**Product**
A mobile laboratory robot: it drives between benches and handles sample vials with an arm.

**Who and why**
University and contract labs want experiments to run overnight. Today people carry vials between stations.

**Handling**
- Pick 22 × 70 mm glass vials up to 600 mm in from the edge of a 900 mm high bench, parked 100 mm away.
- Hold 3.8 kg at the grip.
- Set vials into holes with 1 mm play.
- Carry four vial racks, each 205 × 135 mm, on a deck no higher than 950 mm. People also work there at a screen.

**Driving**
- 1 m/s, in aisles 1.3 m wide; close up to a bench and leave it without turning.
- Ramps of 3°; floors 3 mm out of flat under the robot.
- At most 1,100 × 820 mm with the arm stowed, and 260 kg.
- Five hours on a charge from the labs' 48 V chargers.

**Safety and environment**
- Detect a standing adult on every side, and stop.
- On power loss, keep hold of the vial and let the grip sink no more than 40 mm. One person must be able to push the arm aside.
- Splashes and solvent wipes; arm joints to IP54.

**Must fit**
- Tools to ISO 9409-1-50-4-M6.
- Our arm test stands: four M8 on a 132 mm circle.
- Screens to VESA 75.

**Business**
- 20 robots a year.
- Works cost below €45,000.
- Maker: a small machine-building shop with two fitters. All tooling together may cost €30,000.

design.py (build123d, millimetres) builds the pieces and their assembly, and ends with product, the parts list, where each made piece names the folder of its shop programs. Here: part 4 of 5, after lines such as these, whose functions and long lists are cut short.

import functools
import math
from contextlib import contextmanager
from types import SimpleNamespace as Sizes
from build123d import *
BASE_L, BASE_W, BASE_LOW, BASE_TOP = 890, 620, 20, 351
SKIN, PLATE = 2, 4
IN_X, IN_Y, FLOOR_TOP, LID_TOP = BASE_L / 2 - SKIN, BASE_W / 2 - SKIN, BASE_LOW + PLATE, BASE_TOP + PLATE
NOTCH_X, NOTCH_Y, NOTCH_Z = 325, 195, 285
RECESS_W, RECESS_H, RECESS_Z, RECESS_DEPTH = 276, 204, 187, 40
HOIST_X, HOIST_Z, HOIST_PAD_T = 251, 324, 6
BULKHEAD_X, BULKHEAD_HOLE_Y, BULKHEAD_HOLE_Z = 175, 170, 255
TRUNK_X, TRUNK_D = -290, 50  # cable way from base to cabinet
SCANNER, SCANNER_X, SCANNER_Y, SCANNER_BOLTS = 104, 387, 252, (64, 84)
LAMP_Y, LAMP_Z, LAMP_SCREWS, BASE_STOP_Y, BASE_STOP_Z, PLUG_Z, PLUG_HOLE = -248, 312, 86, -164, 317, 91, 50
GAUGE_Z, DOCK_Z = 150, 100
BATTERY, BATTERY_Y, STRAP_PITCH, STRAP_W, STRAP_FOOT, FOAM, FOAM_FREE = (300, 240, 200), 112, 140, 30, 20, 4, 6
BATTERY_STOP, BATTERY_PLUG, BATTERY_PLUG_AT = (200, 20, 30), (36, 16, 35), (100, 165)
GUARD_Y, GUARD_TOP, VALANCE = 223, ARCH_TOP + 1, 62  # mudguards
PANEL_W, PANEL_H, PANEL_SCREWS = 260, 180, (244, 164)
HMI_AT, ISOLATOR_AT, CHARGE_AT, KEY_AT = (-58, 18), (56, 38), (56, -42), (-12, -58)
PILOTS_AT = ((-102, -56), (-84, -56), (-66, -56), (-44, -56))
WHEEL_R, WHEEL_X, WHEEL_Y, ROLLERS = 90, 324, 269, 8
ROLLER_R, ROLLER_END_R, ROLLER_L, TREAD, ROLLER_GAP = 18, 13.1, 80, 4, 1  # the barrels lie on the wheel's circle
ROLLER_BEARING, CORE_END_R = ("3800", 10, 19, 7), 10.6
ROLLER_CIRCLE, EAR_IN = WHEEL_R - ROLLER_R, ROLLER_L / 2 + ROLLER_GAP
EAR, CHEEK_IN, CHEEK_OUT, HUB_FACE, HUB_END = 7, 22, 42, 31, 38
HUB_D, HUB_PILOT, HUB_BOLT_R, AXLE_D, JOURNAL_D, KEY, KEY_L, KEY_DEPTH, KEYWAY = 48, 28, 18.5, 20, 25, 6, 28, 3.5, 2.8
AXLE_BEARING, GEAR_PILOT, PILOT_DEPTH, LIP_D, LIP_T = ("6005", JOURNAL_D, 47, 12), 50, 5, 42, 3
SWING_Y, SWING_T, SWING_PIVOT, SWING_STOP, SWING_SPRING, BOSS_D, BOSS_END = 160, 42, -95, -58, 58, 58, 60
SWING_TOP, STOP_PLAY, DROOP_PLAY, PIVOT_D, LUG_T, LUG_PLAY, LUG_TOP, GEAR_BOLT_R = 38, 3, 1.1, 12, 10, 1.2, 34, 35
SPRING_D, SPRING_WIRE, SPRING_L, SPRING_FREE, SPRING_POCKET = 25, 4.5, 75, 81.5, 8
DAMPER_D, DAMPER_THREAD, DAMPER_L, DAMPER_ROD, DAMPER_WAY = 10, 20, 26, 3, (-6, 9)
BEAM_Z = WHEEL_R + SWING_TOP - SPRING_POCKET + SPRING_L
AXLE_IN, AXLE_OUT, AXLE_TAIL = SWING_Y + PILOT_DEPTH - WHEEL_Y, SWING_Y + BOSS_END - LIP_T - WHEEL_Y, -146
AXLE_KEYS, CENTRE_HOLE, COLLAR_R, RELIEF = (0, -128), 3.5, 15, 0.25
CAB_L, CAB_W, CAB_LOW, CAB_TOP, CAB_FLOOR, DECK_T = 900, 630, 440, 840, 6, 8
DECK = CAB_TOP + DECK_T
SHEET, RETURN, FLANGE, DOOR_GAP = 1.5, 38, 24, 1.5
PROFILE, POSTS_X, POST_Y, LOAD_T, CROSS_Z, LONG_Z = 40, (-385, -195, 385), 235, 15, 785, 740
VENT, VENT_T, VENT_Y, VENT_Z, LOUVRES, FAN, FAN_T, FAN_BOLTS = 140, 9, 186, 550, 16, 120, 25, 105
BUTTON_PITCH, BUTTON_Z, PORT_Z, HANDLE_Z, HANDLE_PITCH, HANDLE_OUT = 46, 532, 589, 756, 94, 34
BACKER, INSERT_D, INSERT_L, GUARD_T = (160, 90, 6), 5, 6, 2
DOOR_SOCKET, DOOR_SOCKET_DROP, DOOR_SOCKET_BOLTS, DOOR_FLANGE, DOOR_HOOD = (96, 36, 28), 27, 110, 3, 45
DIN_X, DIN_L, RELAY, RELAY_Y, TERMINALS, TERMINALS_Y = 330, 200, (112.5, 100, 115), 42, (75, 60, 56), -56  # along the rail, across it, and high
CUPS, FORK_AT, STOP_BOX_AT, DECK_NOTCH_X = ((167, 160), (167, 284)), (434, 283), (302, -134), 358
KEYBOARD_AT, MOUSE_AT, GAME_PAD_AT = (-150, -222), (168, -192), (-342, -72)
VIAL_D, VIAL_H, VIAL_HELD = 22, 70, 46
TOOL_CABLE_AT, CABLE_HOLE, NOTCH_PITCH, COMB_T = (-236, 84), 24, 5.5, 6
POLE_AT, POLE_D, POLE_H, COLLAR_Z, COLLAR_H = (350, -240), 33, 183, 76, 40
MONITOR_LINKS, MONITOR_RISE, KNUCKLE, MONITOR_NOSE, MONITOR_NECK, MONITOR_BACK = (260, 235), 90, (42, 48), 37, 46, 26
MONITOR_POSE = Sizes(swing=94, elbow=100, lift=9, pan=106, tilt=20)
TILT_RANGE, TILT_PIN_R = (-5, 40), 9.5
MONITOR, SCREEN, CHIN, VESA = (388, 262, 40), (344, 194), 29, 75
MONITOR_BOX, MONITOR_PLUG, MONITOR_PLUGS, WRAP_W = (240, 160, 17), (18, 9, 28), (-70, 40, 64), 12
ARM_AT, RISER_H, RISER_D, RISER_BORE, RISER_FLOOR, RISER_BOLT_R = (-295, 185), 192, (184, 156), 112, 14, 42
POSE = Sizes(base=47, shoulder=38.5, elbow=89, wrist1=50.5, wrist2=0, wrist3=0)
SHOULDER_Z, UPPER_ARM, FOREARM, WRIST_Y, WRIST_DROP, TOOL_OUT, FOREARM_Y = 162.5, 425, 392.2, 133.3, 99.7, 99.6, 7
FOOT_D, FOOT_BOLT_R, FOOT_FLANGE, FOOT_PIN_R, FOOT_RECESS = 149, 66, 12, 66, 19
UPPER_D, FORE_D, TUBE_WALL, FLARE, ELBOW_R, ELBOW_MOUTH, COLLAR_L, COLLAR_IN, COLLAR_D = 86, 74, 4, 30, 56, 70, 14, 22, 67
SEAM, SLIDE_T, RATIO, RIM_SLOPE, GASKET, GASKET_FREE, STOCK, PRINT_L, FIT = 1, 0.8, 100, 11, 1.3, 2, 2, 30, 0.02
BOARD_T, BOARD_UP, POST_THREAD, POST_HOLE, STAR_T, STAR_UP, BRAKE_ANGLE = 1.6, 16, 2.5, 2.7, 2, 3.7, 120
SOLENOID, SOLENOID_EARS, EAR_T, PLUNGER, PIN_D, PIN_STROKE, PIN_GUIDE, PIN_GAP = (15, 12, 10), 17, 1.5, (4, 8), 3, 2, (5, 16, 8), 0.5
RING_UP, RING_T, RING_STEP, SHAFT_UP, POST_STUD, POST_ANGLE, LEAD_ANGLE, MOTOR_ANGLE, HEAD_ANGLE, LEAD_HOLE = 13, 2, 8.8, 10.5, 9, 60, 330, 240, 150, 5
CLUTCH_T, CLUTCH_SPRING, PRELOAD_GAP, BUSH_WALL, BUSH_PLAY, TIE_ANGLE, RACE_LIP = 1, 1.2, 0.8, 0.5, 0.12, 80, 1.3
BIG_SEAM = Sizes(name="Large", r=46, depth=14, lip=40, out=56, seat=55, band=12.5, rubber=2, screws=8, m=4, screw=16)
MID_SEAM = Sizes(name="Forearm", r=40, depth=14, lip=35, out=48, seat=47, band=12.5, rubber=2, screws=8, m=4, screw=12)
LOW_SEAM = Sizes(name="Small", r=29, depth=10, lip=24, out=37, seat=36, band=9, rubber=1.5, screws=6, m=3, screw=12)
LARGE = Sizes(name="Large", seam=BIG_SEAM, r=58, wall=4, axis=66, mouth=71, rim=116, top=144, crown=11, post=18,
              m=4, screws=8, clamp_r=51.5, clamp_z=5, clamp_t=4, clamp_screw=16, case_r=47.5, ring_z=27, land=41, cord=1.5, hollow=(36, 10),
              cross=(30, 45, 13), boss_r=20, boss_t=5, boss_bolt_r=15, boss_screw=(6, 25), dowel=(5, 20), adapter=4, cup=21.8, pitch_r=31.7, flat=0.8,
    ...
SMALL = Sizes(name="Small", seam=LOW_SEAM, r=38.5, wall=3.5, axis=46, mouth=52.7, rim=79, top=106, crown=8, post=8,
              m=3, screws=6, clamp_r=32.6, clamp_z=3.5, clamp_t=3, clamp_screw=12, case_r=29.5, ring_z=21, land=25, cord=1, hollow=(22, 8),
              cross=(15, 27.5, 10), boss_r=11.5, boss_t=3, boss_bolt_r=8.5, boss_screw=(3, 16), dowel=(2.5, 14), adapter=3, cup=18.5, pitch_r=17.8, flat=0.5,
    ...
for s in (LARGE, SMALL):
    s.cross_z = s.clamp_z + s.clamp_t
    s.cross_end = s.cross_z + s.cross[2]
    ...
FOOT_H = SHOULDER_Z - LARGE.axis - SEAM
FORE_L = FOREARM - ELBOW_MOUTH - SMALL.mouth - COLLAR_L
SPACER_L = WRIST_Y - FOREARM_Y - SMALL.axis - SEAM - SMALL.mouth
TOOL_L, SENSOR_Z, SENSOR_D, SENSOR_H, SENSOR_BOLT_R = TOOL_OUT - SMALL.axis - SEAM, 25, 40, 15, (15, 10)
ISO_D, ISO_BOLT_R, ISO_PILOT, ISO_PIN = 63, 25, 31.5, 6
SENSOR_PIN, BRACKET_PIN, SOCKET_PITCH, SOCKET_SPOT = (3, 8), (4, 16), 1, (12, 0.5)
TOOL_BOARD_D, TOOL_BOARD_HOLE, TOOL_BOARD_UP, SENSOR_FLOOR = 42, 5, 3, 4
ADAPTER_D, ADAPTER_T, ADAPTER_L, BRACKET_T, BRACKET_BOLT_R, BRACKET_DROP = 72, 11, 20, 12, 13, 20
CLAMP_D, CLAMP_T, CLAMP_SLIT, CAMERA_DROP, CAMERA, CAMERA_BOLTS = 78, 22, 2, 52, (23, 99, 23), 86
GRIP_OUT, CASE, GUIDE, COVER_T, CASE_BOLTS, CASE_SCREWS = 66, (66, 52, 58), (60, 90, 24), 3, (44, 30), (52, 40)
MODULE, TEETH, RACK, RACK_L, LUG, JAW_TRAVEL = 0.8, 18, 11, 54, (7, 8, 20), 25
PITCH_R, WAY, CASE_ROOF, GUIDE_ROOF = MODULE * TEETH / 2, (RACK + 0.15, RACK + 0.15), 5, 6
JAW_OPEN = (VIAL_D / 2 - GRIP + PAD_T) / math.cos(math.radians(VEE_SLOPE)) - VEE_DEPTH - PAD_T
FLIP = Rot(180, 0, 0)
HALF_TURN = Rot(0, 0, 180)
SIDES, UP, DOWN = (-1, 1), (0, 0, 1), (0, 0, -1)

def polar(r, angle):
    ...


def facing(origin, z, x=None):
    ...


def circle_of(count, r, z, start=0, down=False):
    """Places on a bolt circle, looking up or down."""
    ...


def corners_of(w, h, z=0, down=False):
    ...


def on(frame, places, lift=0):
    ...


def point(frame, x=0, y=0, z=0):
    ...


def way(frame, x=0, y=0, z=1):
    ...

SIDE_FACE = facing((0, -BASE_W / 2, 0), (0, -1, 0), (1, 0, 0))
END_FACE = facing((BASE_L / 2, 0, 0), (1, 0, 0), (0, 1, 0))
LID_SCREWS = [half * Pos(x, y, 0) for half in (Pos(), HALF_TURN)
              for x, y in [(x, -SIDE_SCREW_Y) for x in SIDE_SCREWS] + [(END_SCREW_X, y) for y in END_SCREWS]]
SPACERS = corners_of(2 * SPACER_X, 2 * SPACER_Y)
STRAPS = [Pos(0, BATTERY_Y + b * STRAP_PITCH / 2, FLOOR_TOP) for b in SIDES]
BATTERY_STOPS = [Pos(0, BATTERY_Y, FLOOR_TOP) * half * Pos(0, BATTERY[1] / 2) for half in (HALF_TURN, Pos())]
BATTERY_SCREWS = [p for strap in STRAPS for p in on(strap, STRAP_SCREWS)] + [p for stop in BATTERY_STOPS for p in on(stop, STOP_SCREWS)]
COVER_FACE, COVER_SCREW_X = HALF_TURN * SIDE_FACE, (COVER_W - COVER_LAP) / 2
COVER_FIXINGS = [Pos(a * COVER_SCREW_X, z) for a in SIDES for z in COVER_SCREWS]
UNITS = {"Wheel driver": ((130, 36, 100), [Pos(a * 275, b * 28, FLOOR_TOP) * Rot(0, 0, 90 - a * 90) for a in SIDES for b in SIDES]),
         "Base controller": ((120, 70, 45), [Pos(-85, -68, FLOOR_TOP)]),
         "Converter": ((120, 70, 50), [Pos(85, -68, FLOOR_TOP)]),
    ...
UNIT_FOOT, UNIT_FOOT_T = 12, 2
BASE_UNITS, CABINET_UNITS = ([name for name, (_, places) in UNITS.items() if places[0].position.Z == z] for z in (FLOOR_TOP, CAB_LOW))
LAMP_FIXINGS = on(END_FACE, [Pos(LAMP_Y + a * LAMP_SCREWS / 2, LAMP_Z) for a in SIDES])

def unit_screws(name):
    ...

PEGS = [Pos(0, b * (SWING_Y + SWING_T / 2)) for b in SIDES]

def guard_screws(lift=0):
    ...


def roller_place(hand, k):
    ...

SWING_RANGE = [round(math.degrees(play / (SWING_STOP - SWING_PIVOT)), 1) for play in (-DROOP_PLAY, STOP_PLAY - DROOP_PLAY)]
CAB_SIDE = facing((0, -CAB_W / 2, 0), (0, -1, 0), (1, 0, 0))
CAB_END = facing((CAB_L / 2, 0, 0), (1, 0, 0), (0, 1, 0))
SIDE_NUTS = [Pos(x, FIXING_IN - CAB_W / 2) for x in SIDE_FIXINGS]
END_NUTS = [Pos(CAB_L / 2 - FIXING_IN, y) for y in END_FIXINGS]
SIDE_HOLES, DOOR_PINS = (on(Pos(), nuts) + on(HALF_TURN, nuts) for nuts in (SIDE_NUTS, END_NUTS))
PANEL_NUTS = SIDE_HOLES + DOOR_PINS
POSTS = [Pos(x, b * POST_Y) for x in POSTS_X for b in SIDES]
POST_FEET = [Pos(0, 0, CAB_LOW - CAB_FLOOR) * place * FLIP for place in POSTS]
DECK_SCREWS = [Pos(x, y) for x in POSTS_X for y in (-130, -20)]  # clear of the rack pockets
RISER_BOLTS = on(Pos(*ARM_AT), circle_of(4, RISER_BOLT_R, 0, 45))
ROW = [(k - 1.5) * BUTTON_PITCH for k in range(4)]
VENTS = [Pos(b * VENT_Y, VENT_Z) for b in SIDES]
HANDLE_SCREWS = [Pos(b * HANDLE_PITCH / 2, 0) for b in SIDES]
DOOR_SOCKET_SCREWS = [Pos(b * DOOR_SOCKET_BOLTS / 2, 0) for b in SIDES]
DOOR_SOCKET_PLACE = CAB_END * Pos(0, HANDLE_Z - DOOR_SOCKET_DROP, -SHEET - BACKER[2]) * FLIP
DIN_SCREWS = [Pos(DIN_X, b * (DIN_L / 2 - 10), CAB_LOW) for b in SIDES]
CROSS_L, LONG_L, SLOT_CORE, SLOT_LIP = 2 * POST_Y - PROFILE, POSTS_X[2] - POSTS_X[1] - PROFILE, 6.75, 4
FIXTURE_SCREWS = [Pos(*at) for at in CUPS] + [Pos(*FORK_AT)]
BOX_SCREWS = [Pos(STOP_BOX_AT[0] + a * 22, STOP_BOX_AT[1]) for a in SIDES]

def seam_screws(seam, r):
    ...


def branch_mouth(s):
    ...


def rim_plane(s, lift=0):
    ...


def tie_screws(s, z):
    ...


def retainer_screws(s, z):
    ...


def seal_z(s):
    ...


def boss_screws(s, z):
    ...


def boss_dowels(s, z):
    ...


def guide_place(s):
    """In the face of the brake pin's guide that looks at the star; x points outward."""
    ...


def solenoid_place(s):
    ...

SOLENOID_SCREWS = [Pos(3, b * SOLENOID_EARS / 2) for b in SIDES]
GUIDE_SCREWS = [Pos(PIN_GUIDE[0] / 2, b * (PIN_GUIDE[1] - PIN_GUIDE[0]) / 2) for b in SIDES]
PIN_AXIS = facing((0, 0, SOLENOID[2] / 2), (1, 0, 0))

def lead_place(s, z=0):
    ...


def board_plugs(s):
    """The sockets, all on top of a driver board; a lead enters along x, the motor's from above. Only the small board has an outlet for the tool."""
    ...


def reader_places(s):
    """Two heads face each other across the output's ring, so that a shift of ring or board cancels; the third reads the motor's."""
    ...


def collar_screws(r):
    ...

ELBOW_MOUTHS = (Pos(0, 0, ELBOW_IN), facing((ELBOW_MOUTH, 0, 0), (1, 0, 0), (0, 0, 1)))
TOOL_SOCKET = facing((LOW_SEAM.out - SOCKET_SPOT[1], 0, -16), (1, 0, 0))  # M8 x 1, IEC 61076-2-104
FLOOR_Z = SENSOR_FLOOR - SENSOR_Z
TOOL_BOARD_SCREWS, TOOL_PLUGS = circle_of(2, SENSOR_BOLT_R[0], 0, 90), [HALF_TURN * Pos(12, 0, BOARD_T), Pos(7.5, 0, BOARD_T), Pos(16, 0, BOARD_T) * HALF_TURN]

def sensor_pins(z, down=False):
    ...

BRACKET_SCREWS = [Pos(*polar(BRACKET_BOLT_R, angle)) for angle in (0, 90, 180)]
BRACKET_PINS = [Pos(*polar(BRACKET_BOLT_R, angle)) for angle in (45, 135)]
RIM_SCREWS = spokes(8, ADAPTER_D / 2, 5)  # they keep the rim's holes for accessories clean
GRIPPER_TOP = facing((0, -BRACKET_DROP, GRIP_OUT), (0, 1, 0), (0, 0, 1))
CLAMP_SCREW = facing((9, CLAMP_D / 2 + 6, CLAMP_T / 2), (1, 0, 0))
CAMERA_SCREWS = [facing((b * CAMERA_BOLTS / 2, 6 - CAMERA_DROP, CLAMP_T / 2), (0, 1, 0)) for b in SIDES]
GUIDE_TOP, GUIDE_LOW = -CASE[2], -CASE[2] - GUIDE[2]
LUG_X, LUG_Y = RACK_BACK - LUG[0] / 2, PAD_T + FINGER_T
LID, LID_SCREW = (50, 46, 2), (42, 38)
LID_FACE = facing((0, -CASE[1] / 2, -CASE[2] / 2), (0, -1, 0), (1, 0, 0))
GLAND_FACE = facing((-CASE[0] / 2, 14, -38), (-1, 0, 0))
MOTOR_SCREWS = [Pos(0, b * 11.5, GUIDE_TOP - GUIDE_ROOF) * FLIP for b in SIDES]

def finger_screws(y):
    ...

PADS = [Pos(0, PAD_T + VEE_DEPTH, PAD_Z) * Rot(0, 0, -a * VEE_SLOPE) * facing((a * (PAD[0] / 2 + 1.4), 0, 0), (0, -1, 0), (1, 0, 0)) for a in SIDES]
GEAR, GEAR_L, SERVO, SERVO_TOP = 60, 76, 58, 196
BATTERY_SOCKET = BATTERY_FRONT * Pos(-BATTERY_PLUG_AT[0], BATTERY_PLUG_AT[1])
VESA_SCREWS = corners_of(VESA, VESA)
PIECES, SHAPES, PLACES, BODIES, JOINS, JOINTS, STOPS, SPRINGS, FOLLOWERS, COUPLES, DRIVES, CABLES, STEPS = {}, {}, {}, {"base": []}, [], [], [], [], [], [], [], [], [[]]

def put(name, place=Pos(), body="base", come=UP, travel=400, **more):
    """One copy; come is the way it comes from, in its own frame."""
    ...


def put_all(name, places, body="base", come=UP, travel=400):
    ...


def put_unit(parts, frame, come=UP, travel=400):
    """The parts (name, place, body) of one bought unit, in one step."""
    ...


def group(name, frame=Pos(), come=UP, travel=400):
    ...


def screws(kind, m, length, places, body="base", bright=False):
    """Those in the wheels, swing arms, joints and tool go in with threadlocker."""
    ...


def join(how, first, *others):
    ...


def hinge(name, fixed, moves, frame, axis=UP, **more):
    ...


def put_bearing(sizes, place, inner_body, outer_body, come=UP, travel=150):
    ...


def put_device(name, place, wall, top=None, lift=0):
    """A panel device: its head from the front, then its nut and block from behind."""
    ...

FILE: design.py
# ======== Building the base
HALVES = (Pos(), HALF_TURN)
CORNERS = [(a, b, f"{'rear' if a > 0 else 'front'} {'right' if b > 0 else 'left'}") for a in SIDES for b in SIDES]
TYRES = []
SERVICE_FACE = SIDE_FACE * Pos(0, RECESS_Z, -RECESS_DEPTH)
PANEL_FRONT = SERVICE_FACE * Pos(0, 0, SKIN)


def corner_frame(a, b, y=WHEEL_Y):
    """On a wheel's axle: x away from the middle of the base, z outward."""
    return facing((a * WHEEL_X, b * y, WHEEL_R), (0, b, 0), (a, 0, 0))

def weld_base():
    floor = put("Base floor")
    walls = [put("Bulkhead", half * Pos(BULKHEAD_X, 0, 0)) for half in HALVES]
    join("weld", floor, *walls)
    for a, b, _ in CORNERS:
        lugs = [put(name, facing((a * WHEEL_X, b * (y + LUG_T * (a * b > 0)), WHEEL_R), (0, -a, 0), (a, 0, 0)), come=(0, 1, 0))
                for name, y in (("Inner lug", SWING_Y - LUG_PLAY - LUG_T), ("Outer lug", SWING_Y + SWING_T + LUG_PLAY))]
        for lug in lugs:
            join("weld", lug, floor, walls[a < 0])
        join("weld", put("Lug bridge", facing((a * WHEEL_X, b * (SWING_Y + SWING_T / 2), WHEEL_R), UP, (a, 0, 0))), *lugs, walls[a < 0])
        join("weld", floor, put("Mudguard", facing((a * WHEEL_X, b * GUARD_Y, GUARD_TOP), DOWN, (-b, 0, 0)), come=DOWN))
    hatch_rails = [put("Hatch rail", COVER_FACE * Pos(0, 0, -SKIN - PLATE / 2) * Rot(0, turned, 0), come=(0, 1, 0)) for turned in (0, 180)]
    for rail, wall in zip(hatch_rails, walls[::-1]):
        join("weld", rail, floor, wall)
    skins, pads = [], []
    for name, half in zip(("Left skin", "Right skin"), HALVES):
        with group(name.lower(), half, (0, -1, 0), 700):
            skins.append(put(name, half))
            join("press", skins[-1], *put_all("Clinch nut M3", [half * place * Pos(0, 0, -SKIN) * FLIP for place in LAMP_FIXINGS], travel=20))
            if half is HALVES[0]:
                with group("recess", SIDE_FACE, DOWN):
                    tray = put("Recess tray", SERVICE_FACE)
                    join("press", tray, *put_all("Clinch nut M4", on(SERVICE_FACE, corners_of(*PANEL_SCREWS, -SKIN, down=True)), travel=20))
                join("weld", skins[0], tray)
        join("weld", skins[-1], floor, *walls)
    join("weld", *skins)
    join("weld", skins[1], *hatch_rails)
    for half, skin in zip(HALVES, skins):
        with group(f"spring beam {HALVES.index(half) + 1}"):
            seat = half * Pos(WHEEL_X + SWING_SPRING, 0, BEAM_Z)
            beam = put("Spring beam", seat)
            join("weld", beam, *put_all("Spring peg", on(seat, PEGS), travel=60))
        join("weld", beam, *skins)
        pads.append(put_all("Hoist pad", on(half * SIDE_FACE, [Pos(a * HOIST_X, HOIST_Z, -SKIN) for a in SIDES]), come=(0, 1, 0)))
    for k, (half, skin) in enumerate(zip(HALVES, skins)):
        join("weld", put("Scanner shelf", half), *skins)
        rail = put("Side rail", half * Pos(0, 0, BASE_TOP))
        join("weld", skin, rail, put("End rail", half * Pos(0, 0, BASE_TOP)))  # from below, so that the lid lies flat
        for pad, wall in zip(pads[k], (walls[1 - k], walls[k])):
            join("weld", pad, skin, rail, wall)
    return skins


def fit_scanners():
    for half in HALVES:
        frame = half * Pos(SCANNER_X, SCANNER_Y, NOTCH_Z)
        put_unit([("Scanner", Pos(), "base"), ("Scanner optic", Pos(), "base")], frame)
        screws("ISO4762", 5, 12, on(frame, corners_of(*SCANNER_BOLTS, -PLATE, down=True)))
        put("Scanner guard", frame, come=(1, 1, 0), travel=100)
        screws("ISO7380", 4, 8, on(frame, guard_screws(SKIN)), bright=True)


def build_wheel(frame, hand, name):
    wheel, plate = f"{name} wheel", f"{'Left' if hand < 0 else 'Right'}-hand wheel plate"
    put("Wheel hub", frame, wheel)
    put(plate, frame * FLIP, wheel)
    screws("ISO4762", 5, 16, on(frame * FLIP, circle_of(6, HUB_BOLT_R, HUB_END)), wheel, bright=True)
    rollers, treads = [frame * roller_place(hand, k) for k in range(ROLLERS)], []
    for k, place in enumerate(rollers):
        roller = f"{name} roller {k + 1}"
        with group(roller, frame * Rot(0, 0, 360 * k / ROLLERS), (1, 0, 0), 100):
            core = put("Roller core", place, roller)
            treads.append(put("Roller tread", place, roller, in_place="poured"))  # injected round the core in a mould
            join("overmould", treads[-1], core)
            pin = put("Roller pin", place, wheel)
            for end in (place, place * FLIP):
                inner, outer = put_bearing(ROLLER_BEARING, end * Pos(0, 0, ROLLER_L / 2 - ROLLER_BEARING[3]), wheel, roller, travel=20)
                join("press", outer, core)
                join("press", inner, pin)
        screws("ISO10642", 5, 16, [place * FLIP * Pos(0, 0, EAR_IN + EAR)], wheel, bright=True)
        hinge(roller, wheel, roller, place)
    put(plate, frame, wheel)
    screws("ISO4762", 5, 16, on(frame, circle_of(6, HUB_BOLT_R, HUB_END)), wheel, bright=True)
    screws("ISO10642", 5, 16, on(Pos(), rollers, EAR_IN + EAR), wheel, bright=True)
    TYRES.append([wheel, *treads])


def fit_corner(a, b, name):
    swing, wheel, up = f"{name} swing", f"{name} wheel", -a * b
    face, axle = corner_frame(a, b, SWING_Y), corner_frame(a, b) * Rot(0, 0, 90 * up)
    seat = facing((a * (WHEEL_X + SWING_SPRING), b * (SWING_Y + SWING_T / 2), BEAM_Z - SPRING_L), UP)
    plunger = f"{name} damper"
    _, piston = put_unit([("Damper", Pos(), "base"), ("Damper rod", Pos(), plunger)], seat, DOWN, 250)
    with group(swing, come=DOWN, travel=250):
        arm = put(f"{'Left' if up < 0 else 'Right'}-hand swing arm", face, swing)
        for place in (Pos(SWING_PIVOT, 0, SWING_T), Pos(SWING_PIVOT, 0) * FLIP):
            join("press", arm, put("Pivot bush", face * place, swing, travel=30))
        rings = [put_bearing(AXLE_BEARING, face * Pos(0, 0, BOSS_END - LIP_T - AXLE_BEARING[3]), wheel, swing, DOWN)]
        put("Bearing spacer", face, swing, DOWN, 80)
        put("Axle sleeve", face, wheel, DOWN, 80)
        rings.append(put_bearing(AXLE_BEARING, face * Pos(0, 0, PILOT_DEPTH), wheel, swing, DOWN))
        join("press", arm, *[outer for _, outer in rings])
        spring = put("Suspension spring", seat, swing, travel=50)
    pins = put_all("Shoulder screw", [face * Pos(x, 0, -LUG_PLAY) for x in (SWING_PIVOT, SWING_STOP)], travel=170)
    shaft = put("Axle", axle, wheel, travel=200)  # drawn in by a tube that bears on the inboard inner ring, through the gear motor's pilot
    join("press", shaft, *[inner for inner, _ in rings])
    put("Circlip", axle * Pos(0, 0, AXLE_IN - 1.2), wheel, in_place="opened")
    for z in AXLE_KEYS:
        join("press", shaft, put("Key", axle * facing((AXLE_D / 2 - KEY_DEPTH, 0, z), (1, 0, 0), UP), wheel, travel=10))  # a light push fit, size for size
    upright = face * Rot(0, 0, 0 if up > 0 else 180)
    motor = put_unit([("Wheel gear motor", Pos(), swing), ("Wheel gear output", Rot(0, 0, 90), wheel)], upright, [(DOWN, 60), ((0, 1, 0), 350)])
    screws("ISO4762", 5, 50, on(face, circle_of(4, GEAR_BOLT_R, SWING_T, 45)), swing)
    hinge(swing, "base", swing, face * Pos(SWING_PIVOT, 0), (0, 0, up), range=SWING_RANGE)
    STOPS.extend({"joint": swing, "at": end, "between": [arm, pins[1]]} for end in SWING_RANGE)
    JOINTS.append({"name": plunger, "type": "slide", "on": "base", "moves": plunger, "at": point(seat), "axis": list(UP), "range": list(DAMPER_WAY)})
    FOLLOWERS.append({"joint": plunger, "between": [piston, arm], "toward": -1})
    SPRINGS.append({"copy": spring, "from": [swing, point(seat)], "to": ["base", point(seat, 0, 0, SPRING_L)]})
    hinge(wheel, swing, wheel, Pos(a * WHEEL_X, b * WHEEL_Y, WHEEL_R), (0, -1, 0))
    with group(wheel, axle, travel=200):
        build_wheel(axle, a * b, name)
    put("Axle washer", axle * Pos(0, 0, HUB_END), wheel, travel=30)
    screws("ISO7380", 8, 16, [axle * Pos(0, 0, HUB_END + 2)], wheel, bright=True)
    DRIVES.append({"joint": wheel, "by": motor, "rated": 23, "peak": 60, "speed": 900, "brake": True})


def fit_units(names, screw):
    for name in names:
        put_all(name, UNITS[name][1])
        screws("ISO4762", 4, screw, on(Pos(), unit_screws(name), UNIT_FOOT_T))


def fit_battery():
    """It slides in from the right under two straps, up to a stop; a second stop and the hatch follow."""
    for k, place in enumerate(STRAPS):
        with group(f"battery strap {k + 1}"):
            join("glue", put("Battery strap", place), put("Battery pad", place * Pos(0, 0, BATTERY[2] + FOAM) * FLIP, travel=20))
    put("Battery stop", BATTERY_STOPS[0])
    screws("ISO4762", 4, 6, on(Pos(), BATTERY_SCREWS[:-2], SKIN))
    put_unit([("Battery", Pos(), "base"), ("Battery plug", BATTERY_SOCKET, "base")], Pos(0, BATTERY_Y, FLOOR_TOP), (0, 1, 0))
    put("Battery stop", BATTERY_STOPS[1], come=(0, 1, 0), travel=120)
    screws("ISO4762", 4, 6, on(Pos(), BATTERY_SCREWS[-2:], SKIN))
    with group("battery hatch", COVER_FACE, travel=80):
        hatch = put("Battery hatch", COVER_FACE)
        gauge = put_unit([("Battery gauge", Pos(), "base"), ("Battery gauge glass", Pos(0, 0, 3), "base")], COVER_FACE * Pos(0, GAUGE_Z), travel=60)
        join("clamp", gauge[0], hatch)
        put_device("Dock socket", COVER_FACE * Pos(0, DOCK_Z), SKIN)
    screws("ISO7380", 4, 6, on(COVER_FACE, COVER_FIXINGS))


def fit_base(skins):
    fit_units(BASE_UNITS, 6)
    fit_battery()
    with group("service panel", SIDE_FACE, travel=150):
        panel = put("Service panel", SERVICE_FACE)
        hmi = put_unit([("Touch panel", Pos(), "base"), ("Touch panel glass", Pos(0, 2, 5), "base")], PANEL_FRONT * Pos(*HMI_AT), travel=60)
        join("clamp", hmi[0], panel)
        put_device("Isolator", PANEL_FRONT * Pos(*ISOLATOR_AT), SKIN, "Isolator cap", 8)
        put_device("Charging socket", PANEL_FRONT * Pos(*CHARGE_AT), SKIN, "Charging socket cap", 14)
        put_device("Selector", PANEL_FRONT * Pos(*KEY_AT), SKIN, "Selector cap", 10)
        for at in PILOTS_AT:
            put_device("Pilot button", PANEL_FRONT * Pos(*at), SKIN)
    screws("ISO7380", 4, 8, on(PANEL_FRONT, corners_of(*PANEL_SCREWS)), bright=True)
    for half, skin in zip(HALVES, skins):
        put_device("Base stop", half * END_FACE * Pos(BASE_STOP_Y, BASE_STOP_Z), SKIN, "Base stop cap", 9)
        put("Status lamp", half * END_FACE * Pos(LAMP_Y, LAMP_Z), travel=30)
        screws("ISO7380", 3, 8, on(half, LAMP_FIXINGS, 3))
        join("snap", put("Hole plug", half * END_FACE * Pos(0, PLUG_Z), travel=30), skin)
        for a in SIDES:
            frame = half * SIDE_FACE * Pos(a * HOIST_X, HOIST_Z)
            join("linked", *put_unit([("Hoist swivel", Pos(), "base"), ("Hoist link", Pos(), "base")], frame, travel=50))
            put("Nut M12", frame * Pos(0, 0, -SKIN - HOIST_PAD_T) * FLIP, travel=50)
    with group("lid"):
        lid = put("Base lid", Pos(0, 0, LID_TOP))
        join("weld", lid, *[put("Plinth", half * Pos(0, 0, LID_TOP)) for half in HALVES])
        join("press", lid, put("Trunk grommet", Pos(TRUNK_X, 0, LID_TOP), travel=30))
        put_all("Cabinet spacer", on(Pos(0, 0, LID_TOP), SPACERS))
        screws("ISO4762", 8, 20, [Pos(0, 0, BASE_TOP) * place * FLIP for place in SPACERS])
    put_all("Lid washer", on(Pos(0, 0, LID_TOP), LID_SCREWS), travel=30)
    screws("ISO4762", 8, 14, on(Pos(0, 0, LID_TOP + 1.6), LID_SCREWS), bright=True)


# ======== Building the cabinet
def fit_clinch_nuts(panel, half, nuts, flanges=2):
    for z, side in ((CAB_TOP - SHEET, FLIP), (CAB_LOW + SHEET, Pos()))[:flanges]:
        join("press", panel, *put_all("Clinch nut M4", [half * Pos(0, 0, z) * nut * side for nut in nuts], travel=20))


def fit_end_panel(name, half):
    face, rear = half * CAB_END, name == "Rear panel"
    with group(name.lower(), face, travel=150):
        fit_clinch_nuts(put(name, half), half, END_NUTS, 1)
        put("Handle", face * Pos(0, HANDLE_Z), travel=50)
        put("Handle backer", face * Pos(0, HANDLE_Z, -SHEET), come=DOWN, travel=50)
        screws("ISO4762", 5, 14, on(face * Pos(0, HANDLE_Z, 6), HANDLE_SCREWS))
        for k, vent in enumerate(on(face, VENTS)):
            with group(f"{name.lower()} vent {k + 1}", vent, travel=50):
                join("press", put("Vent", vent), *put_all("Vent insert", on(vent, corners_of(FAN_BOLTS, FAN_BOLTS, down=True)), travel=20))  # melted in
            if rear:
                put("Fan", vent * Pos(0, 0, -SHEET) * FLIP, travel=50)
                put("Fan guard", vent * Pos(0, 0, -SHEET - FAN_T) * FLIP, travel=50)
            screws("ISO7380", 4, 35 if rear else 8, on(vent, corners_of(FAN_BOLTS, FAN_BOLTS, -SHEET - (FAN_T + GUARD_T) * rear, down=True)))
        if rear:
            put_unit([("Door socket", Pos(), "base"), ("Door plug", Pos(), "base")], DOOR_SOCKET_PLACE, travel=80)
            screws("ISO4762", 4, 8, on(DOOR_SOCKET_PLACE, DOOR_SOCKET_SCREWS, DOOR_FLANGE))
            for y, button in zip(ROW, ("Selector", "Start button", "Arm button", "Stop button")):
                put_device("Port", face * Pos(y, PORT_Z), SHEET, "Port cap", 16)
                put_device(button, face * Pos(y, BUTTON_Z), SHEET, f"{button} cap", 10)


def build_cabinet():
    with group("cabinet"):
        join("press", put("Cabinet floor"), put("Trunk grommet", Pos(TRUNK_X, 0, CAB_LOW), travel=30))
        put_all("Frame post", on(Pos(0, 0, CAB_LOW), POSTS))
        screws("ISO10642", 8, 25, POST_FEET)
        fit_units(CABINET_UNITS, 8)
        rails = [("Long rail", LONG_L, facing((POSTS_X[1] + PROFILE / 2, b * POST_Y, LONG_Z), (1, 0, 0), UP)) for b in SIDES]
        rails += [("Cross rail", CROSS_L, facing((x, PROFILE / 2 - POST_Y, CROSS_Z), (0, 1, 0), UP)) for x in POSTS_X]
        for k, (name, length, place) in enumerate(rails):  # the heads slide down the posts' slots, and are tightened through the posts
            with group(f"rail {k + 1}", travel=150):
                put(name, place)
                screws("ISO7380", 8, 20, on(place, [Pos(0, 0, length), FLIP], SLOT_LIP))
        put("DIN rail", Pos(DIN_X, 0, CAB_LOW), come=(1, 0, 0), travel=100)
        screws("ISO7380", 4, 6, on(Pos(), DIN_SCREWS, 1))
        for name, y, length in (("Safety relay", RELAY_Y, RELAY[0]), ("Terminal block", TERMINALS_Y, TERMINALS[0])):
            way_in = [((0, math.copysign(1, y), 0), (DIN_L + length) / 2 - abs(y) + 1), ((1, 0, 0), 200)]
            join("clamp", "DIN rail-1", put(name, Pos(DIN_X, y, CAB_LOW), come=way_in))  # its own sprung claw snaps on the rail
        for half in HALVES:
            with group(f"side panel {HALVES.index(half) + 1}", half * CAB_SIDE, travel=150):
                fit_clinch_nuts(put("Side panel", half), half, SIDE_NUTS)
        for name, half in zip(("Rear panel", "Front panel"), HALVES):
            fit_end_panel(name, half)
        for length, places in ((12, SIDE_HOLES), (10, DOOR_PINS)):  # the tips of the shorter ones are the doors' pins, and stay in
            screws("ISO7380", 4, length, [Pos(0, 0, CAB_LOW - CAB_FLOOR) * place * FLIP for place in places])
    screws("ISO7380", 8, 20, on(Pos(0, 0, CAB_LOW), SPACERS))
    put_all("Load plate", [Pos(0, 0, CAB_TOP)])
    put_all("Deck bearer", [Pos(0, 0, CAB_TOP)])
    screws("ISO10642", 8, 35, on(Pos(0, 0, CAB_TOP), POSTS))
    with group("deck"):
        deck = put("Deck", Pos(0, 0, DECK))
        join("press", deck, put("Deck grommet", Pos(*TOOL_CABLE_AT, DECK), travel=30))
        join("glue", deck, put("Cable comb", Pos(0, 0, DECK), travel=30))
        put_unit([("Stop box", Pos(), "base"), ("Stop box lid", Pos(), "base"), ("Stop box collar", Pos(0, 0, 58), "base"), ("Stop box cap", Pos(0, 0, 70), "base")], Pos(*STOP_BOX_AT, DECK))
        screws("ISO4762", 5, 16, [Pos(0, 0, CAB_TOP) * place * FLIP for place in BOX_SCREWS])
        put_unit([(f"Monitor {name}", Pos(), "base") for name in ("foot", "pole", "ring")], Pos(*POLE_AT, DECK))
        screws("ISO4762", 10, 25, [Pos(*POLE_AT, CAB_TOP) * FLIP])
    screws("ISO10642", 5, 20, on(Pos(0, 0, DECK), DECK_SCREWS), bright=True)
    screws("ISO10642", 4, 12, on(Pos(0, 0, DECK), PANEL_NUTS), bright=True)
    for name, place in zip(("White cup", "Black cup", "Vial fork"), FIXTURE_SCREWS):
        put(name, Pos(0, 0, DECK) * place)
    screws("ISO4762", 4, 16, on(Pos(0, 0, DECK + 10), FIXTURE_SCREWS))
    return deck


def monitor_frames():
    pose = MONITOR_POSE
    swing = Pos(*POLE_AT, DECK + COLLAR_Z) * Rot(0, 0, pose.swing)
    elbow = swing * Pos(MONITOR_LINKS[0], 0, MONITOR_RISE) * Rot(0, 0, pose.elbow)
    lift = elbow * Pos(KNUCKLE[0], 0, KNUCKLE[1]) * Rot(0, -pose.lift, 0)
    pan = lift * Pos(MONITOR_LINKS[1], 0, 0) * Rot(0, pose.lift, 0) * Pos(MONITOR_NOSE, 0, 0) * Rot(0, 0, pose.pan)
    tilt = pan * Pos(MONITOR_NECK, 0, 5) * Rot(0, -pose.tilt, 0)
    return swing, elbow, lift, pan, tilt, tilt * facing((MONITOR_BACK, 0, 0), (1, 0, 0), (0, 1, 0))


def fit_monitor():
    swing, elbow, lift, pan, tilt, vesa = monitor_frames()
    chain = (("lower link", swing, "monitor swing"), ("knuckle", elbow, "monitor elbow"), ("upper link", lift, "monitor lift"), ("swivel", pan, "monitor pan"), ("plate", vesa, "monitor tilt"))
    links = ["Monitor ring-1"] + put_unit([(f"Monitor {name}", place, body) for name, place, body in chain], Pos(), travel=200)
    turns = ((swing, UP, [-180, 180]), (elbow, UP, [-290, 42]), (lift, (0, -1, 0), [-18, 45]), (pan, UP, [-210, 3]),
             (tilt, (0, -1, 0), [end - MONITOR_POSE.tilt for end in TILT_RANGE]))
    for k, (frame, axis, span) in enumerate(turns):
        hinge(chain[k][2], chain[k - 1][2] if k else "base", chain[k][2], frame, axis, range=span, holds_by=links[k:k + 2])
    screen = Pos(0, CHIN / 2 - 1.25, MONITOR[2] - 1.5)
    put_unit([("Monitor case", Pos(), "monitor tilt"), ("Monitor bezel", Pos(), "monitor tilt"), ("Monitor screen", screen, "monitor tilt"),
              *[("Monitor plug", facing((x, -MONITOR_BOX[1] / 2, MONITOR_BOX[2] / 2), (0, -1, 0), (1, 0, 0)), "monitor tilt") for x in MONITOR_PLUGS]], vesa, travel=60)
    screws("ISO4762", 4, 10, [vesa * Pos(0, 0, -3) * place * FLIP for place in VESA_SCREWS], "monitor tilt")


def lay_out_deck(deck):
    for name, at, turned in (("Keyboard", KEYBOARD_AT, 0), ("Mouse", MOUSE_AT, 20), ("Game pad", GAME_PAD_AT, 25)):
        join("rests", put(name, Pos(*at, DECK) * Rot(0, 0, turned), travel=60), deck)


# ======== Building the arm
def arm_frames(pose=POSE):
    """The six joint housings' frames, the elbow's and the tool face's."""
    turret = Pos(*ARM_AT, DECK + RISER_H) * Rot(0, 0, pose.base)
    upper = turret * Pos(0, 0, SHOULDER_Z) * Rot(0, -pose.shoulder, 0)
    fore = upper * Pos(UPPER_ARM, 0, 0) * Rot(0, pose.elbow, 0)
    wrist = fore * Pos(FOREARM, 0, 0) * Rot(0, -pose.wrist1, 0)
    hand = wrist * Pos(0, WRIST_Y, -WRIST_DROP) * Rot(0, 0, pose.wrist2)
    shoulder_y = LARGE.mouth + SEAM
    joints = [turret * facing((0, 0, FOOT_H + SEAM), UP, (0, 1, 0)),
              upper * facing((0, shoulder_y, 0), (0, 1, 0), (1, 0, 0)),
              upper * facing((UPPER_ARM, shoulder_y, 0), (0, 1, 0), (-1, 0, 0)),
              fore * facing((FOREARM, FOREARM_Y + SMALL.axis, 0), (0, -1, 0), (-1, 0, 0)),
              wrist * facing((0, WRIST_Y, -SMALL.axis), UP, (0, -1, 0)),
              hand * facing((SMALL.axis, 0, 0), (-1, 0, 0), UP)]
    return joints, fore * facing((0, FOREARM_Y, 0), (0, 1, 0), (1, 0, 0)), hand * facing((TOOL_OUT, 0, 0), (1, 0, 0), (0, 1, 0)) * Rot(0, 0, pose.wrist3)


AXES = ("base", "shoulder", "elbow", "wrist 1", "wrist 2", "wrist 3")
LINKS = ("base", "shoulder", "upper arm", "forearm", "wrist 1", "wrist 2", "hand")
SIZE_OF = (LARGE, LARGE, LARGE, SMALL, SMALL, SMALL)


def joint_bodies(k):
    """The links that carry joint k's housing and its output: the first two joints stand on their outputs."""
    return (LINKS[k + 1], LINKS[k]) if k < 2 else (LINKS[k], LINKS[k + 1])

def build_joint(k, frame, socket):
    """One joint module; socket is the mouth that its output flange goes into."""
    s, name, (house, out) = SIZE_OF[k], AXES[k], joint_bodies(k)
    n, spin, slip, output, reach = s.name, f"{name} rotor", f"{name} star", socket * Pos(0, 0, SEAM), s.top + 20
    housing = put(f"{n} housing", frame, house)
    put(f"{n} drive case", frame, house, DOWN, reach)
    put(f"{n} circular spline", frame, house, DOWN, reach)
    screws("ISO4762", s.m, s.spline_screw, on(frame, circle_of(s.spline_screws, s.spline_bolt_r, s.spline_z, down=True)), house)
    with group(f"{name} output", frame, DOWN, reach):
        flange = put(f"{n} output flange", output, out)
        tube = put(f"{n} cable tube", output, out, UP, reach)
        put(f"{n} shaft seal", output * Pos(0, 0, seal_z(s)), out, in_place="opened")
        put(f"{n} clamp ring", frame, house, UP, reach)
        inner, _ = put_unit([(f"{n} output bearing inner ring", Pos(), out), (f"{n} output bearing outer ring", Pos(), house)], frame, UP, reach)
        put(f"{n} bearing shim", output, out, UP, reach)
        put(f"{n} cup adapter", output, out, UP, reach)
        cup = put(f"{n} flexspline", output, out, UP, reach)
        # The three dowels alone carry the peak torque: 3.3 kN each (small: 1.1), under 100 MPa in the flange
        join("press", flange, *put_all(f"{n} boss dowel", on(output, boss_dowels(s, s.boss_z + s.boss_t - 0.5 - s.dowel[1])), out, UP, reach))
        screws("ISO4762", *s.boss_screw, on(output, boss_screws(s, s.boss_z + s.boss_t)), out)
    screws("ISO4762", s.m, s.clamp_screw, on(frame, circle_of(s.screws, s.clamp_r, s.clamp_z, 180 / s.screws, down=True)), house)
    join("press", flange, inner, tube)
    # Cup and ring are now in mesh, both round; the motor comes last from the cap's end, and its shaft is turned slowly while the wave generator enters
    with group(f"{name} motor", frame, UP, reach):
        motor_case = put(f"{n} motor case", frame, house)
        front, _ = put_bearing(s.bearing, frame * Pos(0, 0, s.front_bearing_z), spin, house)
        put(f"{n} bearing retainer", frame * Pos(0, 0, s.front_bearing_end), house, UP, reach)
        screws("ISO4762", *s.retainer_screw, on(frame, retainer_screws(s, s.front_bearing_end + s.retainer[1])), house)
        stator = put_unit([(f"{n} stator", Pos(), house), (f"{n} windings", Pos(0, 0, s.stack_z) * FLIP, house), (f"{n} windings", Pos(0, 0, s.stack_z + s.stack), house)], frame, UP, reach)
        join("glue", stator[0], motor_case)
        with group(spin, frame, UP, reach):  # pressed into the front bearing, whose inner ring stands on a sleeve from below
            shaft = put(f"{n} rotor shaft", frame, spin)
            rotor = put(f"{n} rotor", frame, spin, UP, reach)
            rear, _ = put_bearing(s.bearing, frame * Pos(0, 0, s.rear_bearing_z), spin, house)
            join("press", shaft, put(f"{n} tube bush", frame, spin, UP, reach), front, rear)  # the bush steadies the cable tube's free end, and keeps the grease from the encoders
        put(f"{n} preload spring", frame, house, UP, reach)
        shield = put(f"{n} end shield", frame, house, UP, reach)
        join("press", shield, put(f"{n} motor grommet", frame * lead_place(s, s.shield_top), house, UP, reach))
        put_all("Board post", on(frame, circle_of(3, s.post_r, s.shield_top, POST_ANGLE)), house, UP, reach)
        put(f"{n} brake collar", frame, spin, UP, reach)
        put("Base brake spring" if k == 0 else f"{n} brake spring", frame, spin, UP, reach)
        put(f"{n} friction disc", frame * Pos(0, 0, s.star_z - CLUTCH_T), spin, UP, reach)
        star = put(f"{n} brake star", frame * Pos(0, 0, s.star_z), slip, UP, reach)
        disc = put(f"{n} friction disc", frame * Pos(0, 0, s.star_z + STAR_T), spin, UP, reach)
        put(f"{n} brake circlip", frame, spin, in_place="opened")
        brake, pin = frame * solenoid_place(s), f"{name} brake"
        put("Pin guide", frame * guide_place(s), house, UP, reach)
        screws("ISO4762", POST_THREAD, 12, on(frame * guide_place(s), GUIDE_SCREWS, PIN_GUIDE[2]), house)
        join("glue", shaft, rotor, put(f"{n} motor encoder ring", frame, spin, UP, reach))
        solenoid = put_unit([("Brake solenoid", Pos(), house), ("Brake pin", PIN_AXIS, pin)], brake, (1, 0, 0), 30)
        screws("ISO4762", 2, 5, on(brake, SOLENOID_SCREWS, EAR_T), house)
        wave = put(f"{n} wave generator", frame, spin, DOWN, reach)
        join("glue", shaft, wave)
    screws("ISO4762", *s.tie, on(frame, tie_screws(s, s.case_end)), house)
    join("glue", tube, put(f"{n} output encoder ring", output, out, UP, reach))  # on its shoulder, with a weak retaining compound: drawn off, it frees the output for service
    level = frame * Pos(0, 0, s.board_z)
    with group(f"{name} board", frame, UP, reach):
        board = put(f"{n} driver board", level, house)
        plugs, readers = board_plugs(s), [level * place * FLIP for place in reader_places(s)]
        for part, places in (("Encoder reader", readers), ("Supply plug", on(level, plugs.supply)), ("Board plug", on(level, [*plugs.bus, plugs.brake, *plugs.tool])), (f"{n} motor plug", [level * plugs.motor])):
            join("solder", board, *put_all(part, places, house, UP, 20))
    put_all(f"{n} cap post", on(level, circle_of(3, s.post_r, BOARD_T, POST_ANGLE)), house, UP, reach)
    put(f"{n} slide ring", output * Pos(0, 0, -SEAM), out, DOWN, 40)
    span = 160 if name == "elbow" else 360  # the bare arm's range; while the tool's outside leads are strapped on, the controller's safety limits keep each joint within half a turn
    zero = {"base": POSE.base, "shoulder": -POSE.shoulder, "elbow": POSE.elbow, "wrist 1": POSE.wrist1, "wrist 2": POSE.wrist2, "wrist 3": POSE.wrist3}[name]
    hinge(name, LINKS[k], LINKS[k + 1], frame, range=[-span - zero, span - zero])
    hinge(spin, house, spin, frame)
    hinge(slip, spin, slip, frame, holds_by=[disc, star])
    JOINTS.append({"name": pin, "type": "slide", "on": house, "moves": pin, "at": point(brake), "axis": way(brake, -1, 0, 0), "range": [0, PIN_STROKE]})
    COUPLES.append({"follows": spin, "drive": name, "ratio": RATIO if k < 2 else -RATIO, "between": [wave, cup], "unit": True})
    # rated: the reducer's limit for mean torque, which the motor gives at 80% efficiency
    DRIVES.append({"joint": name, "by": [stator[0], rotor], "rated": s.rated, "peak": s.peak, "speed": 180, "brake": True})
    DRIVES.append({"joint": pin, "by": solenoid, "rated": 0.7, "peak": 1.1, "speed": 300})  # it only pulls; its own spring throws the pin
    return housing


def close_seam(seam, mouth, body, socket):
    screws("ISO10642", seam.m, seam.screw, on(mouth, seam_screws(seam, seam.seat)), body)
    join("press", socket, put(f"{seam.name} band", mouth, body, in_place="opened"))  # it holds by its stretch


def build_arm():
    frames, elbow, tool = arm_frames()
    mouths = [frame * branch_mouth(s) for frame, s in zip(frames, SIZE_OF)]
    stand = Pos(*ARM_AT, DECK + RISER_H)
    spacer, sensor = mouths[4] * Pos(0, 0, SPACER_L), tool * Pos(0, 0, -TOOL_L) * facing((0, 0, 0), DOWN, (0, -1, 0))
    sockets = [stand * Pos(0, 0, FOOT_H), mouths[0], elbow * ELBOW_MOUTHS[0], spacer, mouths[5], sensor]
    riser = put("Riser", Pos(*ARM_AT, DECK))
    screws("ISO4762", 10, 35, on(Pos(0, 0, DECK + RISER_FLOOR), RISER_BOLTS))
    join("press", riser, put("Riser grommet", Pos(*ARM_AT, DECK + RISER_FLOOR), travel=200))
    join("press", riser, *put_all("Foot dowel", on(stand, circle_of(2, FOOT_PIN_R, -11))))
    foot = put("Arm foot", stand)
    screws("ISO4762", 8, 30, on(stand, circle_of(4, FOOT_BOLT_R, FOOT_FLANGE, 45)))

    def fit_joint(k, mouth, come=UP):
        with group(f"{AXES[k]} joint", mouth, come, 60):
            return build_joint(k, frames[k], sockets[k])

    def press_pins(piece, places):
        join("press", piece, *[put(name, place, "hand", DOWN, 30) for name, place in zip(("Sensor dowel", "Sensor diamond pin"), places)])

    first = fit_joint(0, sockets[0])
    close_seam(BIG_SEAM, sockets[0], "base", foot)
    second = fit_joint(1, sockets[1])
    close_seam(BIG_SEAM, sockets[1], "shoulder", first)
    put("Upper tube", mouths[1], "upper arm", travel=60)
    close_seam(BIG_SEAM, mouths[1], "upper arm", second)
    close_seam(BIG_SEAM, mouths[2], "upper arm", fit_joint(2, mouths[2], DOWN))
    bend = put("Elbow", elbow, "forearm", DOWN, 60)
    close_seam(BIG_SEAM, sockets[2], "forearm", bend)
    put("Forearm tube", elbow * ELBOW_MOUTHS[1], "forearm", travel=60)
    close_seam(MID_SEAM, elbow * ELBOW_MOUTHS[1], "forearm", bend)
    put("Forearm collar", mouths[3], "forearm", DOWN, 60)
    screws("ISO10642", 3, 10, on(mouths[3], collar_screws(FORE_D / 2)), "forearm")
    close_seam(LOW_SEAM, mouths[3], "forearm", fit_joint(3, mouths[3], DOWN))
    close_seam(LOW_SEAM, spacer, "wrist 1", put("Wrist spacer", spacer, "wrist 1", DOWN, 60))
    close_seam(LOW_SEAM, mouths[4], "wrist 1", fit_joint(4, mouths[4], DOWN))
    close_seam(LOW_SEAM, mouths[5], "wrist 2", fit_joint(5, mouths[5], DOWN))
    with group("tool flange", tool, UP, 40):
        base = put("Sensor base", sensor, "hand")
        press_pins(base, on(sensor, sensor_pins(FLOOR_Z - SENSOR_PIN[1])))
        put("Force sensor", tool * Pos(0, 0, SENSOR_Z - TOOL_L), "hand", UP, 40)
        screws("ISO10642", 3, 8, on(sensor, circle_of(4, SENSOR_BOLT_R[0], FLOOR_Z, 45)), "hand")
        put_all("Board spacer", on(sensor * Pos(0, 0, FLOOR_Z), TOOL_BOARD_SCREWS), "hand", UP, 40)
        level = sensor * Pos(0, 0, FLOOR_Z + TOOL_BOARD_UP)
        with group("tool board", level, UP, 40):
            join("solder", put("Tool board", level, "hand"), *put_all("Tool plug", on(level, TOOL_PLUGS), "hand", UP, 20))
        screws("ISO4762", POST_THREAD, 8, on(level, TOOL_BOARD_SCREWS, BOARD_T), "hand", bright=True)
        with group("tool face", tool, UP, 40):
            flange = put("Tool flange", tool, "hand")
            press_pins(flange, on(tool, sensor_pins(SENSOR_Z + SENSOR_H - TOOL_L - SENSOR_PIN[1] / 2)))
        screws("ISO10642", 4, 12, on(tool, circle_of(4, SENSOR_BOLT_R[1], -6, 45)), "hand")
        put("Tool connector", sensor * TOOL_SOCKET, "hand", UP, 30)
    close_seam(LOW_SEAM, sensor, "hand", base)
    for k, (frame, s) in enumerate(zip(frames, SIZE_OF)):
        house = joint_bodies(k)[0]
        join("glue", put(f"{s.name} gasket", frame * rim_plane(s).location, house, UP, 60), f"{s.name} housing-{k % 3 + 1}")
        put(f"{s.name} cap", frame, house, UP, 60)
        screws("ISO4762", POST_THREAD, 8, on(frame, circle_of(3, s.post_r, s.post_top + 3, POST_ANGLE)), house, bright=True)
    fit_tool(tool, flange)
    for name, tube, body, place in straps(mouths, elbow):
        join("tie", put(name, place, body, in_place="tied"), tube)  # wrapped round and closed by hook and loop
    put("In-line plug", Pos(*ARM_AT) * Rot(0, 0, POSE.base) * facing((278, 57, 1312), (35, -26, 35)), "forearm", (0, -1, 0), 20)  # the gripper's lead parts at the elbow


def straps(mouths, elbow):
    fore = elbow * ELBOW_MOUTHS[1]
    return [("Upper strap", "Upper tube-1", "upper arm", mouths[1] * Pos(0, 0, 72) * Rot(0, 0, 30)),
            ("Upper strap", "Upper tube-1", "upper arm", mouths[1] * Pos(0, 0, 112) * Rot(0, 0, 30)),
            ("Forearm strap", "Forearm tube-1", "forearm", fore * Pos(0, 0, 42) * Rot(0, 0, -90)),
            ("Forearm strap", "Forearm tube-1", "forearm", fore * Pos(0, 0, FORE_L - 10) * Rot(0, 0, 125))]


def fit_tool(tool, flange):
    collar, grip = tool * Pos(0, 0, -CLAMP_T - 1), tool * GRIPPER_TOP
    with group("camera", tool, UP, 60):
        clamp = put("Camera clamp", collar, "hand")
        put("Camera", collar * facing((0, -CAMERA_DROP, CLAMP_T / 2), (0, 1, 0), (1, 0, 0)), "hand", DOWN, 30)
        screws("ISO4762", 3, 10, on(collar, CAMERA_SCREWS), "hand")
    screws("ISO4762", 4, 18, [collar * CLAMP_SCREW], "hand", bright=True)
    join("clamp", clamp, flange)
    with group("tool adapter", tool, UP, 40):
        adapter = put("Tool adapter", tool, "hand")
        join("press", adapter, put("Tool dowel", tool * Pos(0, ISO_BOLT_R, -6), "hand", DOWN, 30))
        join("press", adapter, *put_all("Bracket dowel", on(tool * Pos(0, 0, ADAPTER_L - BRACKET_PIN[1] / 2), BRACKET_PINS), "hand", UP, 30))
        screws("ISO7380", 3, 6, on(tool, RIM_SCREWS), "hand", bright=True)
    screws("ISO4762", 6, 18, on(tool, circle_of(4, ISO_BOLT_R, ADAPTER_T, 45)), "hand")
    with group("gripper", tool, UP, 40):
        put("Jaw guide", grip, "hand")
        motor = put_unit([("Gripper motor", Pos(0, 0, GUIDE_TOP), "hand"), ("Gripper motor shaft", Pos(0, 0, GUIDE_LOW + 1), "pinion")], grip, UP, 60)
        screws("ISO4762", 3, 10, on(grip, MOTOR_SCREWS), "hand")
        pinion = put("Pinion", grip * Pos(0, 0, GUIDE_LOW + 1), "pinion", DOWN, 40)
        join("glue", pinion, motor[1])
        join("press", put("Gripper case", grip, "hand", UP, 70), put("Lead grommet", grip * GLAND_FACE, "hand", UP, 20))
        lid = put("Gripper lid", grip * LID_FACE, "hand", UP, 20)
        screws("ISO4762", 2, 5, on(grip * LID_FACE, corners_of(*LID_SCREW, LID[2])), "hand", bright=True)
        join("glue", lid, put("Gripper lamp", grip * LID_FACE * Pos(4, 15, -2), "hand", UP, 20))
        sides = [(grip * half * Pos(0, JAW_OPEN, GUIDE_LOW), f"finger {k + 1}") for k, half in enumerate(HALVES)]
        jaws = [put("Jaw", place, body, DOWN, 40) for place, body in sides]
        cover = put("Jaw cover", grip * Pos(0, 0, GUIDE_LOW), "hand", DOWN, 40)
        screws("ISO4762", 3, 35, on(grip, corners_of(*CASE_SCREWS, GUIDE_LOW - COVER_T, down=True)), "hand")
        for place, body in sides:
            with group(body, place, DOWN, 40):
                join("glue", put("Finger", place, body), *put_all("Finger pad", on(place, PADS), body, (0, 0, 1), 20))
            screws("ISO4762", 3, 14, on(place, finger_screws(LUG_Y + LUG[1])), body)
        put("Gripper bracket", tool, "hand", (0, 1, 0), 40)
        screws("ISO10642", 4, 20, on(grip, corners_of(*CASE_BOLTS, BRACKET_T)), "hand")
    screws("ISO4762", 5, 20, on(tool * Pos(0, 0, ADAPTER_L + BRACKET_T), BRACKET_SCREWS), "hand")
    per_degree = math.radians(PITCH_R)
    hinge("gripper", "hand", "pinion", grip, range=[-JAW_OPEN / per_degree, (JAW_TRAVEL - JAW_OPEN) / per_degree], after={"vial": 40})
    for (place, body), jaw in zip(sides, jaws):
        JOINTS.append({"name": body, "type": "slide", "on": "hand", "moves": body, "at": point(place), "axis": way(place, 0, 1, 0), "range": [-JAW_OPEN, JAW_TRAVEL - JAW_OPEN]})
        COUPLES.append({"follows": body, "drive": "gripper", "ratio": per_degree, "between": [jaw, pinion]})
        STOPS.extend({"joint": body, "at": end, "between": [jaw, cover]} for end in JOINTS[-1]["range"])
    # 167 N on each rack, 88 N at the pads after the ways' friction: they hold 120 N. Without power the brake keeps the grip
    DRIVES.append({"joint": "gripper", "by": motor, "rated": 2.4, "peak": 3.6, "speed": 180, "brake": True})
    held = grip * Pos(0, 0, GUIDE_LOW - VIAL_HELD - VIAL_H)
    vial = put("Vial", held, "vial", DOWN, 40)
    # The vial has no guide: the four pads' friction alone holds it
    JOINTS.append({"name": "vial", "type": "slide", "on": "hand", "moves": "vial", "at": point(held), "axis": way(held, *DOWN), "range": [0, 40], "comes_out": True, "holds_by": ["Finger pad-1", vial]})


RED, BLUE, YELLOW, GREY_LEAD, BLACK_LEAD = "red rubber", "blue rubber", "yellow rubber", "grey rubber", "black rubber"
BEND = 3.1  # radius, in diameters
TRUNK_LANES = [(TRUNK_X + x, y) for x, y in [polar(16, 40 * k) for k in range(9)] + [(0, 0)] + [polar(7.5, 45 + 90 * k) for k in range(4)]]


def spot(frame, x=0, y=0, z=0):
    return Vector(point(frame, x, y, z))


def record(d, finish, stations):
    CABLES.append({"d": d, "finish": finish, "through": [[body, [round(v, 2) for v in at], [round(v, 4) for v in along.normalized()]] for body, at, along in stations]})


def harness(d, finish, corners):
    """Straight runs through corners (body, point), with a bend at each."""
    corners = [c for k, c in enumerate(corners) if k == 0 or (c[1] - corners[k - 1][1]).length > 0.01]
    stations = [(*corners[0], corners[1][1] - corners[0][1])]
    for (_, before), (body, here), (_, after) in zip(corners, corners[1:], corners[2:]):
        come, go = (here - before).normalized(), (after - here).normalized()
        leg = BEND * d * math.tan(math.radians(come.get_angle(go)) / 2)
        stations += [(body, here - come * leg, come), (body, here + go * leg, go)] if leg > 0.05 else [(body, here, go)]
    record(d, finish, stations + [(*corners[-1], corners[-1][1] - corners[-2][1])])


def hanging(d, places, finish=BLACK_LEAD):
    """A slack cable through places (body, point) or (body, point, direction)."""
    runs = [(b[1] - a[1]).normalized() for a, b in zip(places, places[1:])]
    record(d, finish, [(*place, runs[max(k - 1, 0)] + runs[min(k, len(runs) - 1)])[:3] for k, place in enumerate(places)])


def wrap(name, first, last, stations):
    """Ties the leads from first to last together at these of their stations."""
    for k in stations:
        (body, a, along), (_, b, _) = first["through"][k], last["through"][k]
        along, across = Vector(along).normalized(), Vector(b) - Vector(a)
        put(name, facing((Vector(a) + Vector(b)) / 2, along, across - along * across.dot(along)), body, in_place="tied")


def terminal(name, along=0, copy=0):
    """A place on a unit's terminal strip, from -1 to 1."""
    (length, width, high), places = UNITS[name]
    return places[copy] * Pos(0.36 * length * along, -width / 4, high)


def back_of(name, x=0, y=0, copy=0):
    return PLACES[name][copy] * Pos(x, y, SHAPES[name].bounding_box().max.Z)


def wire(d, finish, start, end, level, *via, body="base"):
    """Leaves each terminal along its z, and runs at a level through corners (x, y), or (x, y, next level)."""
    def stub(frame):
        return spot(frame, 0, 0, 0 if way(frame)[2] > 0.9 else (BEND + 0.4) * d)

    corners = [spot(start), stub(start), Vector(stub(start).X, stub(start).Y, level)]
    for x, y, *rise in via:
        corners += [Vector(x, y, z) for z in (level, *rise)]
        level = corners[-1].Z
    corners += [Vector(stub(end).X, stub(end).Y, level), stub(end)]
    harness(d, finish, [("base", corner) for corner in corners] + [(body, spot(end))])


def outlet(k):
    """One of the thirteen ways of the distribution block, from the front."""
    return terminal("Distribution block", 1 - k / 6)


def wire_base():
    """Red and black are single cores; every other cable has its return inside."""
    plus, minus = (PLACES["Battery plug"][0] * Pos(b * BATTERY_PLUG[0] / 4, 0, BATTERY_PLUG[2]) for b in SIDES)
    wire(8, RED, plus, terminal("Main fuse", 0.8), 275, (135, -80))
    wire(8, RED, terminal("Main fuse", -0.4), back_of("Isolator block", 8, 8), 290)
    wire(8, RED, back_of("Isolator block", -8, -8), outlet(3), 150)
    wire(8, BLACK_LEAD, minus, outlet(6), 290)
    wire(8, RED, outlet(7), terminal("Contactor", 0.9), 260)
    wire(8, RED, terminal("Contactor", -0.9), outlet(5), 260)
    wire(6, GREY_LEAD, outlet(10), terminal("Converter", 0.5), 314)
    wire(5, RED, terminal("Main fuse", -0.95), terminal("Charge fuse", 0.9), 80)
    for k, a in enumerate(SIDES):
        wire(5, RED, terminal("Charge fuse", 0.3 * a - 0.4), terminal("Charge contactor", -a, k), 100, (a * 118, -200))
        wire(5, BLACK_LEAD, outlet((4, 9)[k]), terminal("Charge contactor", a, k), 118, (a * 60, -142))
    for d, finish, lane, level in ((5, RED, 1, 250), (3, GREY_LEAD, 0, 255), (5, BLACK_LEAD, -1, 248)):  # from each socket, two cores of 6 mm2 and the pilot pair between them
        ends = [terminal("Charge contactor", -a * lane / 4, k) for k, a in enumerate(SIDES)]
        inlet = back_of("Charging socket block", 0, -9 * lane)
        wire(d, finish, inlet, ends[1], spot(inlet).Z, (spot(ends[1]).X, -208))
        wire(d, finish, back_of("Dock socket block", 5 + 6 * lane, -9), ends[0], level, (spot(ends[0]).X, 190))
    wire(3, GREY_LEAD, back_of("Battery gauge") * Pos(30, 0, -28) * FLIP, outlet(8), 270, (-30, 205))
    wire(5, GREY_LEAD, terminal("Converter", -1), terminal("Base controller", 1), 130)
    wire(4, BLUE, back_of("Touch panel", -20) * Pos(0, 0, -36) * FLIP, terminal("Base controller", 0.3), 240)
    wire(3, GREY_LEAD, back_of("Selector block"), terminal("Base controller", 0.55), 232.5, (-52, -150))
    for k in range(len(PILOTS_AT)):
        wire(3, GREY_LEAD, back_of("Pilot button block", copy=k), terminal("Base controller", -0.6 + 0.15 * k), 234)
    for half, a, along in zip(HALVES, (1, -1), (0.8, 0.68)):
        wire(3, GREY_LEAD, half * END_FACE * Pos(LAMP_Y, LAMP_Z) * FLIP, terminal("Base controller", along), LAMP_Z, (a * 330, -a * 215), (a * 150, -a * 215))
    for k, (a, b, name) in enumerate(CORNERS):
        motor = corner_frame(a, b, SWING_Y) * facing((0, -a * b * SERVO_TOP, -GEAR_L / 2 - 4), (0, -a * b, 0))
        wire(9, "orange rubber", terminal("Wheel driver", 0.9, k), motor, 325, body=f"{name} swing")
        wire(8, GREY_LEAD, outlet((0, 1, 12, 11)[k]), terminal("Wheel driver", -0.9, k), 283 + 5 * b, (a * 110, 22 * b - 10), (a * 195, 22 * b - 10))
        wire(4, BLUE, terminal("Base controller", -0.15 + 0.1 * k), terminal("Wheel driver", -0.2, k), 262 + 3 * b, (a * 120, 10 * b - 20), (a * 200, 10 * b - 20))
    for k, following, level in ((0, 1, 200), (1, 3, 244), (3, 2, 200)):
        wire(4, YELLOW, terminal("Wheel driver", 0.3, k), terminal("Wheel driver", -0.55, following), level)
